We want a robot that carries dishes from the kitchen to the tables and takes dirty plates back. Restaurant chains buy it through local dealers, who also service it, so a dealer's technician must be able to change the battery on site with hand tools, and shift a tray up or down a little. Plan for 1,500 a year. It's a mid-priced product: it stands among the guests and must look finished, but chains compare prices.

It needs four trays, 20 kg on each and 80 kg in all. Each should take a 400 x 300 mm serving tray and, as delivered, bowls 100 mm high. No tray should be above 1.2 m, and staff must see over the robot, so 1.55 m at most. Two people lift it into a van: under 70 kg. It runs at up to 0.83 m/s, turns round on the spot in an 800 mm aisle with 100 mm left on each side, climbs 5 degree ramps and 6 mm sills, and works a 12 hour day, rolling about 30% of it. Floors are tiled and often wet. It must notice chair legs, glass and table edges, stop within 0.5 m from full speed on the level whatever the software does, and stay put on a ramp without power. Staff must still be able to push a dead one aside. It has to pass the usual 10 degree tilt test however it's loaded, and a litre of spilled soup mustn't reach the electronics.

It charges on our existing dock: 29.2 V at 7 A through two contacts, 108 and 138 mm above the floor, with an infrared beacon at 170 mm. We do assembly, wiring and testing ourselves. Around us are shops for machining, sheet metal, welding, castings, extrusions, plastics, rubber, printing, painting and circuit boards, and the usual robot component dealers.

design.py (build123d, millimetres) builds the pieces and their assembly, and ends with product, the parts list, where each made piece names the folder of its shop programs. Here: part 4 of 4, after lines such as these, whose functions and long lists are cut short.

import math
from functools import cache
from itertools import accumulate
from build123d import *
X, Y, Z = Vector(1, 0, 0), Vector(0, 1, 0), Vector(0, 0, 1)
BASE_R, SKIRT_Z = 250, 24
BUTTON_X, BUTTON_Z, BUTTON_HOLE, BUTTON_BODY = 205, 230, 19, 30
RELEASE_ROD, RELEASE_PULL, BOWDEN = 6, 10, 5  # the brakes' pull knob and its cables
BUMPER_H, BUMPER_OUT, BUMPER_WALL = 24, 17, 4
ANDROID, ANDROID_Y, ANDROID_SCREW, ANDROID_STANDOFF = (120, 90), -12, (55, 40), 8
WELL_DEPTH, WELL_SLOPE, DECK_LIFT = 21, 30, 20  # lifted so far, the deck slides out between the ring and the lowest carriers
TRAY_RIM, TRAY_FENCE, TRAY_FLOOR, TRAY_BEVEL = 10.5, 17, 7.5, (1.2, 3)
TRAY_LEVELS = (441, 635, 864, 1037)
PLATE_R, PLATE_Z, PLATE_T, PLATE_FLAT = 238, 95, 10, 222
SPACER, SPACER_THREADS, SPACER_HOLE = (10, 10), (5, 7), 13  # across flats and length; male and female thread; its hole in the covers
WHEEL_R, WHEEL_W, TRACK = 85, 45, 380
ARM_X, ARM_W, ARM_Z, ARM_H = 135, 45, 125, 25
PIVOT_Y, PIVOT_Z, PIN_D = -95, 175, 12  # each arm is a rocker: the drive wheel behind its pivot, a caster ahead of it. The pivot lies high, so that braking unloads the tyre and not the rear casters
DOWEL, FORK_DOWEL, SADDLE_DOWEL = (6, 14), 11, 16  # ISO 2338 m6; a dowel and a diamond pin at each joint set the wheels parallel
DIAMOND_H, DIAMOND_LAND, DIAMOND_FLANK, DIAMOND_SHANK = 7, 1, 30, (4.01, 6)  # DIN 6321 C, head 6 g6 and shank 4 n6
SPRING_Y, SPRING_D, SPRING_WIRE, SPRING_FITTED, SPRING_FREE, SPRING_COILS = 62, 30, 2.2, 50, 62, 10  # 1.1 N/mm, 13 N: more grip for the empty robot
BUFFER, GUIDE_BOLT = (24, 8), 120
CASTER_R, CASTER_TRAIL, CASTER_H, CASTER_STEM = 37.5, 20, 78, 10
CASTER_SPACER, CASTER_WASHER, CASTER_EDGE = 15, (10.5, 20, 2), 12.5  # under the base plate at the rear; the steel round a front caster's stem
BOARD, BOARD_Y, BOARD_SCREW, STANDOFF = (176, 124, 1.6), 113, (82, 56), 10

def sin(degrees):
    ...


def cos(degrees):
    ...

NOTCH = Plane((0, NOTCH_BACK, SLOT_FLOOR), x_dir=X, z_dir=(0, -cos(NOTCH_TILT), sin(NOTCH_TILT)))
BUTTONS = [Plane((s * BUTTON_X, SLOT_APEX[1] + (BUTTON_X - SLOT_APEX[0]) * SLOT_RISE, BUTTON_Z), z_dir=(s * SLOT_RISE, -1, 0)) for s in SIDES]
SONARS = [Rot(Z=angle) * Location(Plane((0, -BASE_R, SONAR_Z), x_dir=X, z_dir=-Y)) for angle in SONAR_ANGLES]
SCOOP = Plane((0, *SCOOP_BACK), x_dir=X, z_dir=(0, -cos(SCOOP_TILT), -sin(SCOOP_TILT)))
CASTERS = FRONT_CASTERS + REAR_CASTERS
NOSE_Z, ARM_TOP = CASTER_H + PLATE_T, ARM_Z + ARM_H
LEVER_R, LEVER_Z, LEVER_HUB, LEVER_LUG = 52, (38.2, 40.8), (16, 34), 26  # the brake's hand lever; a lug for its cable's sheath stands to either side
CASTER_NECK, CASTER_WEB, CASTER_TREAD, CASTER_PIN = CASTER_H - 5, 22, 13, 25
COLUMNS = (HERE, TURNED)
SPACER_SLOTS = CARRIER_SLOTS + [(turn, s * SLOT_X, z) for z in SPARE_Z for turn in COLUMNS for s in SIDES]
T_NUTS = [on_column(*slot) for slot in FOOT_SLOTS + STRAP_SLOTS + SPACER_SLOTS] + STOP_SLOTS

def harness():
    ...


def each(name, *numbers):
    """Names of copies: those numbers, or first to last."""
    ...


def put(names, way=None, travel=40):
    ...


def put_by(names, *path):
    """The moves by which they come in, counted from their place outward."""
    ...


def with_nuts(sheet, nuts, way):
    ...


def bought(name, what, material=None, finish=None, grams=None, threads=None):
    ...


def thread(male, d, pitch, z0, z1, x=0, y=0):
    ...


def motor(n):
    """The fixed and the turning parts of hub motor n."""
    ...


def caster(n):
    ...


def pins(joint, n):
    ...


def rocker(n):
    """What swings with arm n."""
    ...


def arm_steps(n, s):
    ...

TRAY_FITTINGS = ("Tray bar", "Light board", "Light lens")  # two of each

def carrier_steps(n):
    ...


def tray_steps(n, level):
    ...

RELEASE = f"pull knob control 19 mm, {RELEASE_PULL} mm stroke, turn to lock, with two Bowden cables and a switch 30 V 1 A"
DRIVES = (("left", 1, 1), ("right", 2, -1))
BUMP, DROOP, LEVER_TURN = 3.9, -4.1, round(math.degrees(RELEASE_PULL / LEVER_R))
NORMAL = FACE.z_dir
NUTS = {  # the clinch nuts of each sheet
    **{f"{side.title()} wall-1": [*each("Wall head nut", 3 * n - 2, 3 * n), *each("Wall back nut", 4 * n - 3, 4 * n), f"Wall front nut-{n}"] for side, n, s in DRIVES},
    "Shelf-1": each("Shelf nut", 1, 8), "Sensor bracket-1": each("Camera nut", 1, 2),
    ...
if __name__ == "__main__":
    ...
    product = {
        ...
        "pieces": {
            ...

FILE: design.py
            **bought("Touchscreen", "10.1 inch touchscreen 12 V 4 W", "glass", "#30333a plastic", 420),
            **bought("Monitor", "15.6 inch monitor 12 V 8 W with driver board and amplifier", "glass", "#1c1e24 plastic", 750),
            **bought("Speaker", "box loudspeaker 30 x 70, 4 ohm 3 W", "ABS", "black plastic", 30), **bought("Antenna", "adhesive Wi-Fi antenna", "FR4", "black plastic", 2),
            **bought("Strip lamp", "LED tape in a PVC jacket, 12 V 1 W", "PVC", "white plastic", 10),
            **bought("Bumper switch", "safety edge contact strip with 8k2 end resistor", "rubber", "dark grey plastic", 80),
            # The buttons' M19 x 1 thread is drawn 0.2 under
            **bought("Power switch", "latching push switch 19 mm, 36 V 5 A", "stainless steel", "steel", 25, [thread(True, BUTTON_HOLE - 0.2, 1, 0, -22)]),
            **bought("Release body", RELEASE, "stainless steel", "steel", 45, [thread(True, BUTTON_HOLE - 0.2, 1, 0, -22)]), **bought("Release knob", RELEASE, "stainless steel", "steel", 25),
            **bought("Button nut", "panel nut for a 19 mm push button", "brass", "nickel", 3, [thread(False, BUTTON_HOLE - 0.2, 1, 0, 3)]),
            **bought("Stop button", "emergency stop button 22 mm, latching, two normally closed contacts, 30 V 3 A", "PA6", "#c8201c plastic", 35, [thread(True, 22, 1, 0, -18)]),
            **bought("Stop nut", "panel nut for a 22 mm button", "PA6", "black plastic", 2, [thread(False, 22, 1, 0, 5)]),
            **bought("USB socket", "snap-in panel socket USB-A", "PA6", "black plastic", 6),
            **bought("Tray socket", "snap-in panel socket with keyed plug, 2 poles, 3 A", "PA6", "black plastic", 2), **bought("Ring terminal", "crimp ring terminal M4, 1.5 mm2", "copper", "nickel", 1),
            **bought("Pivot bush", "flanged plain bush 12 x 14 x 12", "acetal (POM)", "dark grey plastic", 1), **bought("Buffer", "self-adhesive rubber buffer washer 8 x 24 x 8", "rubber", "black rubber", 4),
            **bought("Plate grommet", "cable grommet 20 x 26, for 10 mm", "rubber", "black rubber", 3), **bought("Wall grommet", "cable grommet 20 x 26, for 2 mm", "rubber", "black rubber", 2),
            **bought("Riser grommet", "cable grommet 20 x 26, for 5 mm", "rubber", "black rubber", 2),
            **bought("T-nut", "T-slot nut M5 with spring ball, for slot 6", "steel", "zinc steel", 3, [thread(False, 5, 0.8, -0.4, -5.4)]),
            **bought("Carrier spacer", "hexagon spacer M5 x 10, male and female, 10 across flats", "steel", "zinc steel", 6,
                     [thread(True, 5, 0.8, 0, -SPACER_THREADS[0]), thread(False, 5, 0.8, SPACER[1], SPACER[1] - SPACER_THREADS[1])]),
            **bought("Caster spacer", "hexagon spacer M10 x 15, male and female, 22 across flats", "steel", "zinc steel", 49,
                     [thread(True, 10, 1.5, 0, -PLATE_T), thread(False, 10, 1.5, CASTER_SPACER, CASTER_SPACER - CASTER_STEM)]),
            **bought("Contact sleeve", "spacer sleeve 4.3 x 7 x 3", "brass", "nickel", 0.6), **bought("Contact washer", "wide washer 4.3 x 12 x 1, ISO 7093", "brass", "nickel", 0.8),
            **{f"{joint} diamond pin": {"bought": f"diamond locating pin DIN 6321 C {DOWEL[0]} x {DIAMOND_H}, hardened and ground", "material": "steel", "finish": "steel", "grams": 1.5}
               for joint in ("Fork", "Block", "Saddle")},
            **bought("Deck seal", "self-adhesive closed-cell foam tape 4 x 2", "foam", "light grey rubber", 2),
            **bought("Deck washer", "bonded sealing washer M4", "stainless steel", "steel", 0.4),
            **bought("Deck post", "hexagon spacer M4 x 25, male and female", "brass", "brass", 8, [thread(True, 4, 0.7, 0, -6), thread(False, 4, 0.7, 25, 15)]),
            "Contact screw": {"bought": "ISO10642 M4x20", "finish": "nickel"},
            # Machine screws and the casters' stems go in with thread locker
            **{name: {"bought": size} for size, names in {
                "ISO7040 M8": ["Preload nut"], f"ISO4017 M8x{GUIDE_BOLT}": ["Guide bolt"], "DIN6799 9": ["Pin clip"], "ISO4032 M4": ["Contact nut"], "ISO10511 M4": ["Terminal nut"], "ISO7089 M10": ["Caster washer"],
                "CLINCH M5": ["Wall head nut"], "CLINCH M4": ["Wall back nut", "Wall front nut", "Shelf nut", "Strap nut", "Nape nut", "Carrier nut"], "CLINCH M3": ["Camera nut"],
                f"STANDOFF M3x{STANDOFF}": ["Board standoff"], f"STANDOFF M3x{ANDROID_STANDOFF}": ["Head standoff"],
                "ISO4762 M6x12": ["Fork screw", "Stay screw"], "ISO4762 M6x60": ["Block screw"], "ISO4762 M6x70": ["Nose screw"], "ISO4762 M6x80": ["Clamp screw"],
                f"ISO2338 {DOWEL[0]}x{DOWEL[1]}": ["Fork dowel", "Saddle dowel", "Block dowel"],
                "ISO4762 M5x10": ["Wall screw", "Bracket screw", "Upper screw", "Upright screw"], "ISO4762 M5x8": ["Carrier screw"], "ISO4762 M4x8": ["Driver screw"],
                "ISO7380 M5x8": ["Strap screw", "Stop bracket screw"], "ISO7380 M4x6": ["Computer screw"], "ISO7380 M4x8": ["Shelf screw", "Drawer screw", "Front skirt screw", "Rear skirt screw", "Ring screw"],
                "ISO7380 M4x10": ["Nape screw", "Cover screw", "Deck screw", "Tray screw"], "ISO7045 M3x8": ["Board screw", "Android screw", "Lidar screw"], "ISO7045 M3x16": ["Camera screw"],
                "TAPPING 3.5x16": ["Shell screw", "Head screw"], "TAPPING 2.9x9.5": ["Monitor screw", "Screen screw", "Speaker screw", "Ear screw"],
            }.items() for name in names},
        },
        "bodies": {
            "frame": ["Base plate-1"],
            **{f"{side} arm": rocker(n) for side, n, s in DRIVES},
            **{f"{side} wheel": motor(n)[1] for side, n, s in DRIVES},
            **{f"{side} brake lever": [f"Brake lever-{n}"] for side, n, s in DRIVES}, "release knob": ["Release knob-1"],
            **{f"caster {n}": [f"Caster body-{n}"] for n in range(1, 5)},
            **{f"caster wheel {n}": [f"Caster wheels-{n}"] for n in range(1, 5)},
        },
        "joins": [
            *([bush, f"Pivot block-{k // 2 + 1}", "press"] for k, bush in enumerate(each("Pivot bush", 1, 4))),
            *([pin, f"Swing arm-{n}", "press"] for n in (1, 2) for pin in pins("Saddle", n) + pins("Block", n)), *([pin, "Base plate-1", "press"] for n in (1, 2) for pin in pins("Fork", n)),
            *([nut, sheet, "press"] for sheet, nuts in NUTS.items() for nut in nuts),
            *([post, "Shelf-1", "press"] for post in each("Board standoff", 1, 6)), *([post, "Head bracket-1", "press"] for post in each("Head standoff", 1, 4)),
            ["USB socket-1", "Head back-1", "snap"], *([socket, "Rear cover-1", "snap"] for socket in each("Tray socket", 1, 4)),
            # Acrylic foam tape, on primer under the bumper. The tape's thickness is left out
            *([f"Sonar-{n}", f"Sonar bezel-{n}", "glue"] for n in (1, 2, 3)),
            *([part, "Front skirt-1", "glue"] for part in (*each("Sonar bezel", 1, 3), *each("Strip lens", 1, 2), "Bumper switch-1", "Bumper-1")),
            *([f"Strip lamp-{n}", f"Strip lens-{n}", "glue"] for n in (1, 2)), *([f"Antenna-{n}", "Head back-1", "glue"] for n in (1, 2)),
            *([buffer, "Base plate-1", "glue"] for buffer in each("Buffer", 1, 2)),
            ["Battery pad-1", "Shelf-1", "glue"], ["Dock receiver-1", "Rear skirt-1", "glue"], ["Face lens-1", "Head cover-1", "glue"], ["Monitor lens-1", "Rear shell-1", "glue"],
            ["Touchscreen-1", "Face lens-1", "glue"], ["Deck seal-1", "Deck-1", "glue"],
            *([f"{name}-{k + 1}", f"Tray-{k // 2 + 1}", "glue"] for name in TRAY_FITTINGS for k in range(8)),
            *([f"Mat-{n}", f"Tray-{n}", "rests"] for n in range(1, 5)),
        ],
        "joints": [  # On a level floor the rockers stand still; they tip where a drive wheel or a front caster meets a sill or a hollow
            *({"name": f"{side} suspension", "type": "hinge", "on": "frame", "moves": f"{side} arm", "at": [s * ARM_X, PIVOT_Y, PIVOT_Z], "axis": [1, 0, 0], "range": [DROOP, BUMP]} for side, n, s in DRIVES),
            *({"name": f"{side} wheel", "type": "hinge", "on": f"{side} arm", "moves": f"{side} wheel", "at": [s * TRACK / 2, 0, WHEEL_R], "axis": [1, 0, 0]} for side, n, s in DRIVES),
            *({"name": f"swivel {n}", "type": "hinge", "on": on, "moves": f"caster {n}", "at": [x, y, CASTER_NECK], "axis": [0, 0, 1]}
              for n, (on, (x, y)) in enumerate(zip(("left arm", "right arm", "frame", "frame"), CASTERS), 1)),
            *({"name": f"caster wheel {n}", "type": "hinge", "on": f"caster {n}", "moves": f"caster wheel {n}", "at": [x, y + CASTER_TRAIL, CASTER_R], "axis": [1, 0, 0]} for n, (x, y) in enumerate(CASTERS, 1)),
            {"name": "release", "type": "slide", "on": "frame", "moves": "release knob", "at": list(BUTTONS[1].origin), "axis": list(BUTTONS[1].z_dir), "range": [0, RELEASE_PULL],
             "holds_by": ["Release knob-1", "Release body-1"]},
            *({"name": f"{side} brake lever", "type": "hinge", "on": f"{side} arm", "moves": f"{side} brake lever", "at": [s * (TRACK + sum(LEVER_Z)) / 2, 0, WHEEL_R], "axis": [-1, 0, 0],
               "range": [0, LEVER_TURN]} for side, n, s in DRIVES),
        ],
        "couples": [{"follows": f"{side} brake lever", "drive": "release", "ratio": LEVER_TURN / RELEASE_PULL, "cable": True} for side, n, s in DRIVES],
        "stops": [{"joint": f"{side} suspension", "at": angle, "between": [f"Swing arm-{n}", f"{stop}-{n}"]} for side, n, s in DRIVES for angle, stop in ((BUMP, "Spring cap"), (DROOP, "Buffer"))]
                 + [{"joint": "release", "at": end, "between": ["Release knob-1", "Release body-1"]} for end in (0, RELEASE_PULL)],
        "springs": [{"copy": f"Spring-{n}", "from": [f"{side} arm", [s * ARM_X, SPRING_Y, ARM_TOP]], "to": ["frame", [s * ARM_X, SPRING_Y, ARM_TOP + SPRING_FITTED]]} for side, n, s in DRIVES],
        # Direct drive: 560 degrees a second is 0.83 m/s. With 80 kg on board a wheel needs 4.1 N m to gain 0.5 m/s2, and 9.1 N m to do so up 5 degrees.
        # A sill of 7 mm asks 335 N of the 350 that the motors give, and is taken with a run, at 0.3 m/s; ramps are taken at 0.5 m/s.
        # The driver brakes in service, with 1.2 m/s2 at most. Without current each hub's brake shuts: 2 x 10 N m hold 235 N, against the 120 N of the laden robot on 5 degrees.
        # The pull knob in the lidar's slot holds both brakes off without current, and the robot can then be pushed.
        "drives": [{"joint": f"{side} wheel", "by": [f"Wheel stator-{n}", f"Magnet ring-{n}"], "rated": 5, "peak": 15, "speed": 560, "brake": True} for side, n, s in DRIVES],
        "rolls": {"along": [0, -1, 0], "wheels": [*([f"{side} wheel", f"Tyre-{n}"] for side, n, s in DRIVES), *([f"caster wheel {n}", f"Caster wheels-{n}"] for n in range(1, 5))]},
        "tools": [{"on": f"Tray-{n}", "at": [0, 0, z + TRAY_FLOOR], "payload_kg": 20} for n, z in enumerate(TRAY_LEVELS, 1)],
        "carries": [{"on": [f"Tray-{n}"], "newtons": 196} for n in range(1, 5)],
        # Rails
        #   pack     25.6 V, 30 A fuse: battery to the main board's battery socket; the charging strips feed it with 29.2 V, 7 A through a diode and a 10 A fuse.
        #            Off the dock a 2k2 bleeder holds the strips down
        #   drive    25.6 V, 8 A rated and 24 A peak: relay K1 to the drive socket and the servo driver. The controller measures this rail: if it stays up with K1 and the precharge open,
        #            the contact is welded. Then it switches 22 ohm on for 0.3 s, behind a resettable fuse, and closes K1 only if the rail has come up
        #   logic    25.6 V, 4 A: a 5 A fuse and the power switch feed converter U1 and, through a 2 A fuse and the stop button, the relay's coil and the brakes (each 12 W to lift, 2 W to hold)
        #   12 V     4 A, converter U1: computer (and through it lidar and cameras), Android board and touchscreen, monitor; all lights behind a 1.1 A resettable fuse
        #   5 V      0.3 A, regulator U2 on the 12 V rail: controller, CAN transceiver, sonars, dock receiver
        # Stopping, whatever the controller does
        #   the stop button's first contact takes the supply from K1, the precharge and the brakes; its second opens their return and the driver's wired enable
        #   the pull knob's switch lies in line with that second contact, so that nothing drives while the brakes are held off
        #   a comparator watches the bumper's 8k2 end resistor. Pressed, cut or unplugged, it opens the driver's forward limit input: the robot stops, and can only back off
        # Loads and inputs
        #   hub motors, Halls, encoders: servo driver, one 6 mm cable through each axle; brakes: a lead beside it to a socket each; driver: CAN, enable and forward limit on the driver link
        #   lidar, both depth cameras: computer, a cable each; computer: computer and computer link sockets; Android board: head socket, and Ethernet from the computer
        # touchscreen, USB socket, antennas: Android board; speakers: the monitor's amplifier
        #   the pack's gauge (charge, current, temperature): CAN on the battery link; the voltage on the charging strips: a controller input
        #   sonars, bumper, dock receiver: controller inputs, a socket each; skirt strips and each tray's lights: its transistor outputs, a socket each
        "cables": harness(),
        "order": [
            put("Base plate-1"),
            put(each("Caster spacer", 1, 2), -Z), put(each("Caster washer", 1, 2), -Z), put(caster(3), -Z), put(caster(4), -Z),
            put(each("Bumper stay", 1, 4), -Z), put(each("Stay screw", 1, 8), -Z), put("Servo driver-1", -Z), put(each("Driver screw", 1, 4), -Z),
            put(each("Plate grommet", 1, 2), Z), put(pins("Fork", 1) + pins("Fork", 2), Z), put(each("Pivot fork", 1, 2), Z), put(each("Fork screw", 1, 4), Z, 60),
            put(each("Guide bolt", 1, 2), -Z, 130), put(each("Buffer", 1, 2), Z, 130),
            *arm_steps(1, 1), *arm_steps(2, -1),
            put(each("Spring", 1, 2), Z, 100), put(each("Spring cap", 1, 2), Z, 80), put(each("Preload nut", 1, 2), Z),
            *(step for side, n, s in DRIVES for step in (
                {"group": f"{side} wall", "steps": [put(f"{side.title()} wall-1"), put(each("Wall head nut", 3 * n - 2, 3 * n), -Z, 10), put(each("Wall back nut", 4 * n - 3, 4 * n), -Y, 10),
                                                    put(f"Wall front nut-{n}", Y, 10), put(each("Wall grommet", 2 * n - 1, 2 * n), X * s, 15)]},
                put(f"@{side} wall", Z, 130))),
            put(each("Wall screw", 1, 8), Z),
            {"group": "sensors", "steps": [put("Sensor bracket-1"), put(each("Camera nut", 1, 2), -NOTCH.z_dir, 10), put("Lidar-1", Z), put(each("Lidar screw", 1, 4), -Z, 20),
                                           put("Depth camera-1", NOTCH.z_dir), put(each("Camera screw", 1, 2), NOTCH.z_dir)]},
            put("@sensors", -Y, 130), put(each("Bracket screw", 1, 2), Z),
            {"group": "shelf", "steps": [put("Shelf-1"), put(each("Shelf nut", 1, 4), -Z, 10), put(each("Shelf nut", 5, 6), -X, 10), put(each("Shelf nut", 7, 8), X, 10),
                                         put(each("Board standoff", 1, 6), -Z), put("Battery pad-1", -Z), put("Main board-1", Z), put(each("Board screw", 1, 6), Z),
                                         put("Computer-1", Z), put(each("Computer screw", 1, 4), Z)]},
            put("@shelf", Y, 320), put(each("Shelf screw", 1, 2), X, 12), put(each("Shelf screw", 3, 4), -X, 12),
            # The T-nuts are set to their heights with a gauge bar, and their sprung balls keep them there
            {"group": "mast", "steps": [put("Upper plate-1"), put("Riser grommet-1", Y), put("Riser grommet-2", -Y), put(each("Front upright", 1, 2), -Y), put(each("Rear upright", 1, 2), Y),
                                        put(each("T-nut", 1, len(T_NUTS)), Z, 950), put(each("Upright screw", 1, 8), Y), put(each("Upright screw", 9, 16), -Y)]},
            put("@mast", Z, 80), put(each("Upper screw", 1, 6), Z), put(each("Deck post", 1, 4), Z),

            *(put([f"Carrier spacer-{n}" for n, slot in enumerate(SPACER_SLOTS, 1) if slot[0] is turn], way) for turn, way in zip(COLUMNS, (Y, -Y))),
            {"group": "upper camera", "steps": [put("Camera strap-1"), put(each("Strap nut", 3, 4), -Y, 10), put(each("Camera nut", 3, 4), -SCOOP.z_dir, 10),
                                                put("Depth camera-2", SCOOP.z_dir), put(each("Camera screw", 3, 4), SCOOP.z_dir)]},
            put("@upper camera", Y, 60),
            *(step for strap, way in (("Front strap-1", Y), ("Rear strap-1", -Y), ("Rear strap-2", -Y)) for step in (with_nuts(strap, NUTS[strap], -way), put(f"@{strap} with nuts", way))),
            {"group": "head bracket", "steps": [put("Head bracket-1"), put(NUTS["Head bracket-1"], -Y, 10), put(each("Head standoff", 1, 4), -NORMAL),
                                                put("Android board-1", NORMAL), put(each("Android screw", 1, 4), NORMAL)]},
            put("@head bracket", Y), put(each("Strap screw", 1, 8), Y), put(each("Strap screw", 9, 12), -Y),
            {"group": "stop", "steps": [put("Stop bracket-1"), put("Stop button-1", Y, 50), put("Stop nut-1", -Y)]},
            put("@stop", Y, 200), put(each("Stop bracket screw", 1, 2), X), put(each("Stop bracket screw", 3, 4), -X),
            {"group": "rear cover", "steps": [put("Rear cover-1"), put(each("Tray socket", 1, 4), -Y, 20)]},
            put("Front cover-1", Y, 60), put("@rear cover", -Y, 60), put(each("Cover screw", 3, 6), Y), put(each("Cover screw", 7, 10), -Y), *carrier_steps(1),
            # Shells and deck go on with covers and carriers in place, and come off the finished robot the same way; the front shell after the head
            put("Front shell-1", -Y, 260), put(each("Shell screw", 1, 6), Y),
            {"group": "rear shell", "steps": [put("Rear shell-1"), put("Monitor-1", -Y, 60), put(each("Monitor screw", 1, 4), -Y), put(each("Speaker", 1, 2), -Y, 60), put(each("Speaker screw", 1, 4), -Y), put("Monitor lens-1", Y)]},
            put("@rear shell", Y, 260), put(each("Shell screw", 7, 10), -Y, 60), put(each("Ring screw", 1, 4), Z, 60),
            {"group": "deck", "steps": [put("Deck-1"), put("Deck seal-1", Z, 20)]},
            put_by("@deck", (0, 0, DECK_LIFT), (500, 0, 0)), *(put_by(each(name, 1, 4), (0, 0, 33), (450, 0, 0)) for name in ("Deck washer", "Deck screw")),
            {"group": "face", "steps": [put("Head cover-1"), put(each("Ear", 1, 2), NORMAL), put(each("Ear screw", 1, 4), -NORMAL), put("Touchscreen-1", -NORMAL, 50), put(each("Screen screw", 1, 4), -NORMAL), put("Face lens-1", NORMAL)]},
            put("@face", NORMAL, 60), put(each("Head screw", 1, 4), -NORMAL, 20),
            {"group": "head back", "steps": [put("Head back-1"), put("USB socket-1", Y), put(each("Antenna", 1, 2), -Y, 15)]},
            put("@head back", Y, 200), put(each("Nape screw", 1, 2), Y), put(each("Cover screw", 1, 2), Y),
            *(step for n, level in enumerate(TRAY_LEVELS, 1) for step in (carrier_steps(n) if n > 1 else []) + tray_steps(n, level)),
            # Skirts and battery go on last, and come off the finished robot the same way
            {"group": "front skirt", "steps": [
                put("Front skirt-1"), *(step for n, place in enumerate(SONARS, 1) for step in (put(f"Sonar bezel-{n}", Plane(place).z_dir, 15), put(f"Sonar-{n}", -Plane(place).z_dir, 20))),
                *(put(f"{name}-{n}", (-s * sin(15), cos(15), 0), 20) for name in ("Strip lens", "Strip lamp") for side, n, s in DRIVES),
                put("Power switch-1", BUTTONS[0].z_dir), put(["Release body-1", "Release knob-1"], BUTTONS[1].z_dir), *(put(f"Button nut-{n}", -plane.z_dir, 30) for n, plane in enumerate(BUTTONS, 1)),
                put("Bumper switch-1", -Y, 260), put("Bumper-1", -Y, 270)]},
            put("@front skirt", -Y, 270), put(each("Front skirt screw", 1, 2), -Y, 180),
            {"group": "battery", "steps": [put("Battery drawer-1"), put("Battery-1", Z, 140)]}, put("@battery", Y, 380), put(each("Drawer screw", 1, 4), Y),
            {"group": "rear skirt", "steps": [put("Rear skirt-1"), put(each("Charging strip", 1, 2), Y), put(each("Contact screw", 1, 4), Y),
                                              *(put(each(name, 1, 4), -Y) for name in ("Contact sleeve", "Contact washer", "Contact nut")),
                                              put(each("Ring terminal", 1, 2), -Y), put(each("Terminal nut", 1, 2), -Y), put("Dock receiver-1", -Y)]},
            put("@rear skirt", Y, 260), put(each("Rear skirt screw", 1, 4), Y),
        ],
        "show": [  # Out to a table and back. The floor swings the casters round
            {"light": True, "seconds": 0.6},
            {"move": {"roll": 900}, "seconds": 2.2},
            {"move": {f"swivel {n}": 180 for n in range(1, 5)}, "seconds": 1},
            {"move": {"roll": 0}, "seconds": 2.2},
        ],
        "spec": {"size": [2 * (BASE_R + BUMPER_OUT), 2 * BASE_R + BUMPER_OUT, 1370], "grams": 60000, "volts": 25.6, "watts": 43, "run_hours": 12},
    }
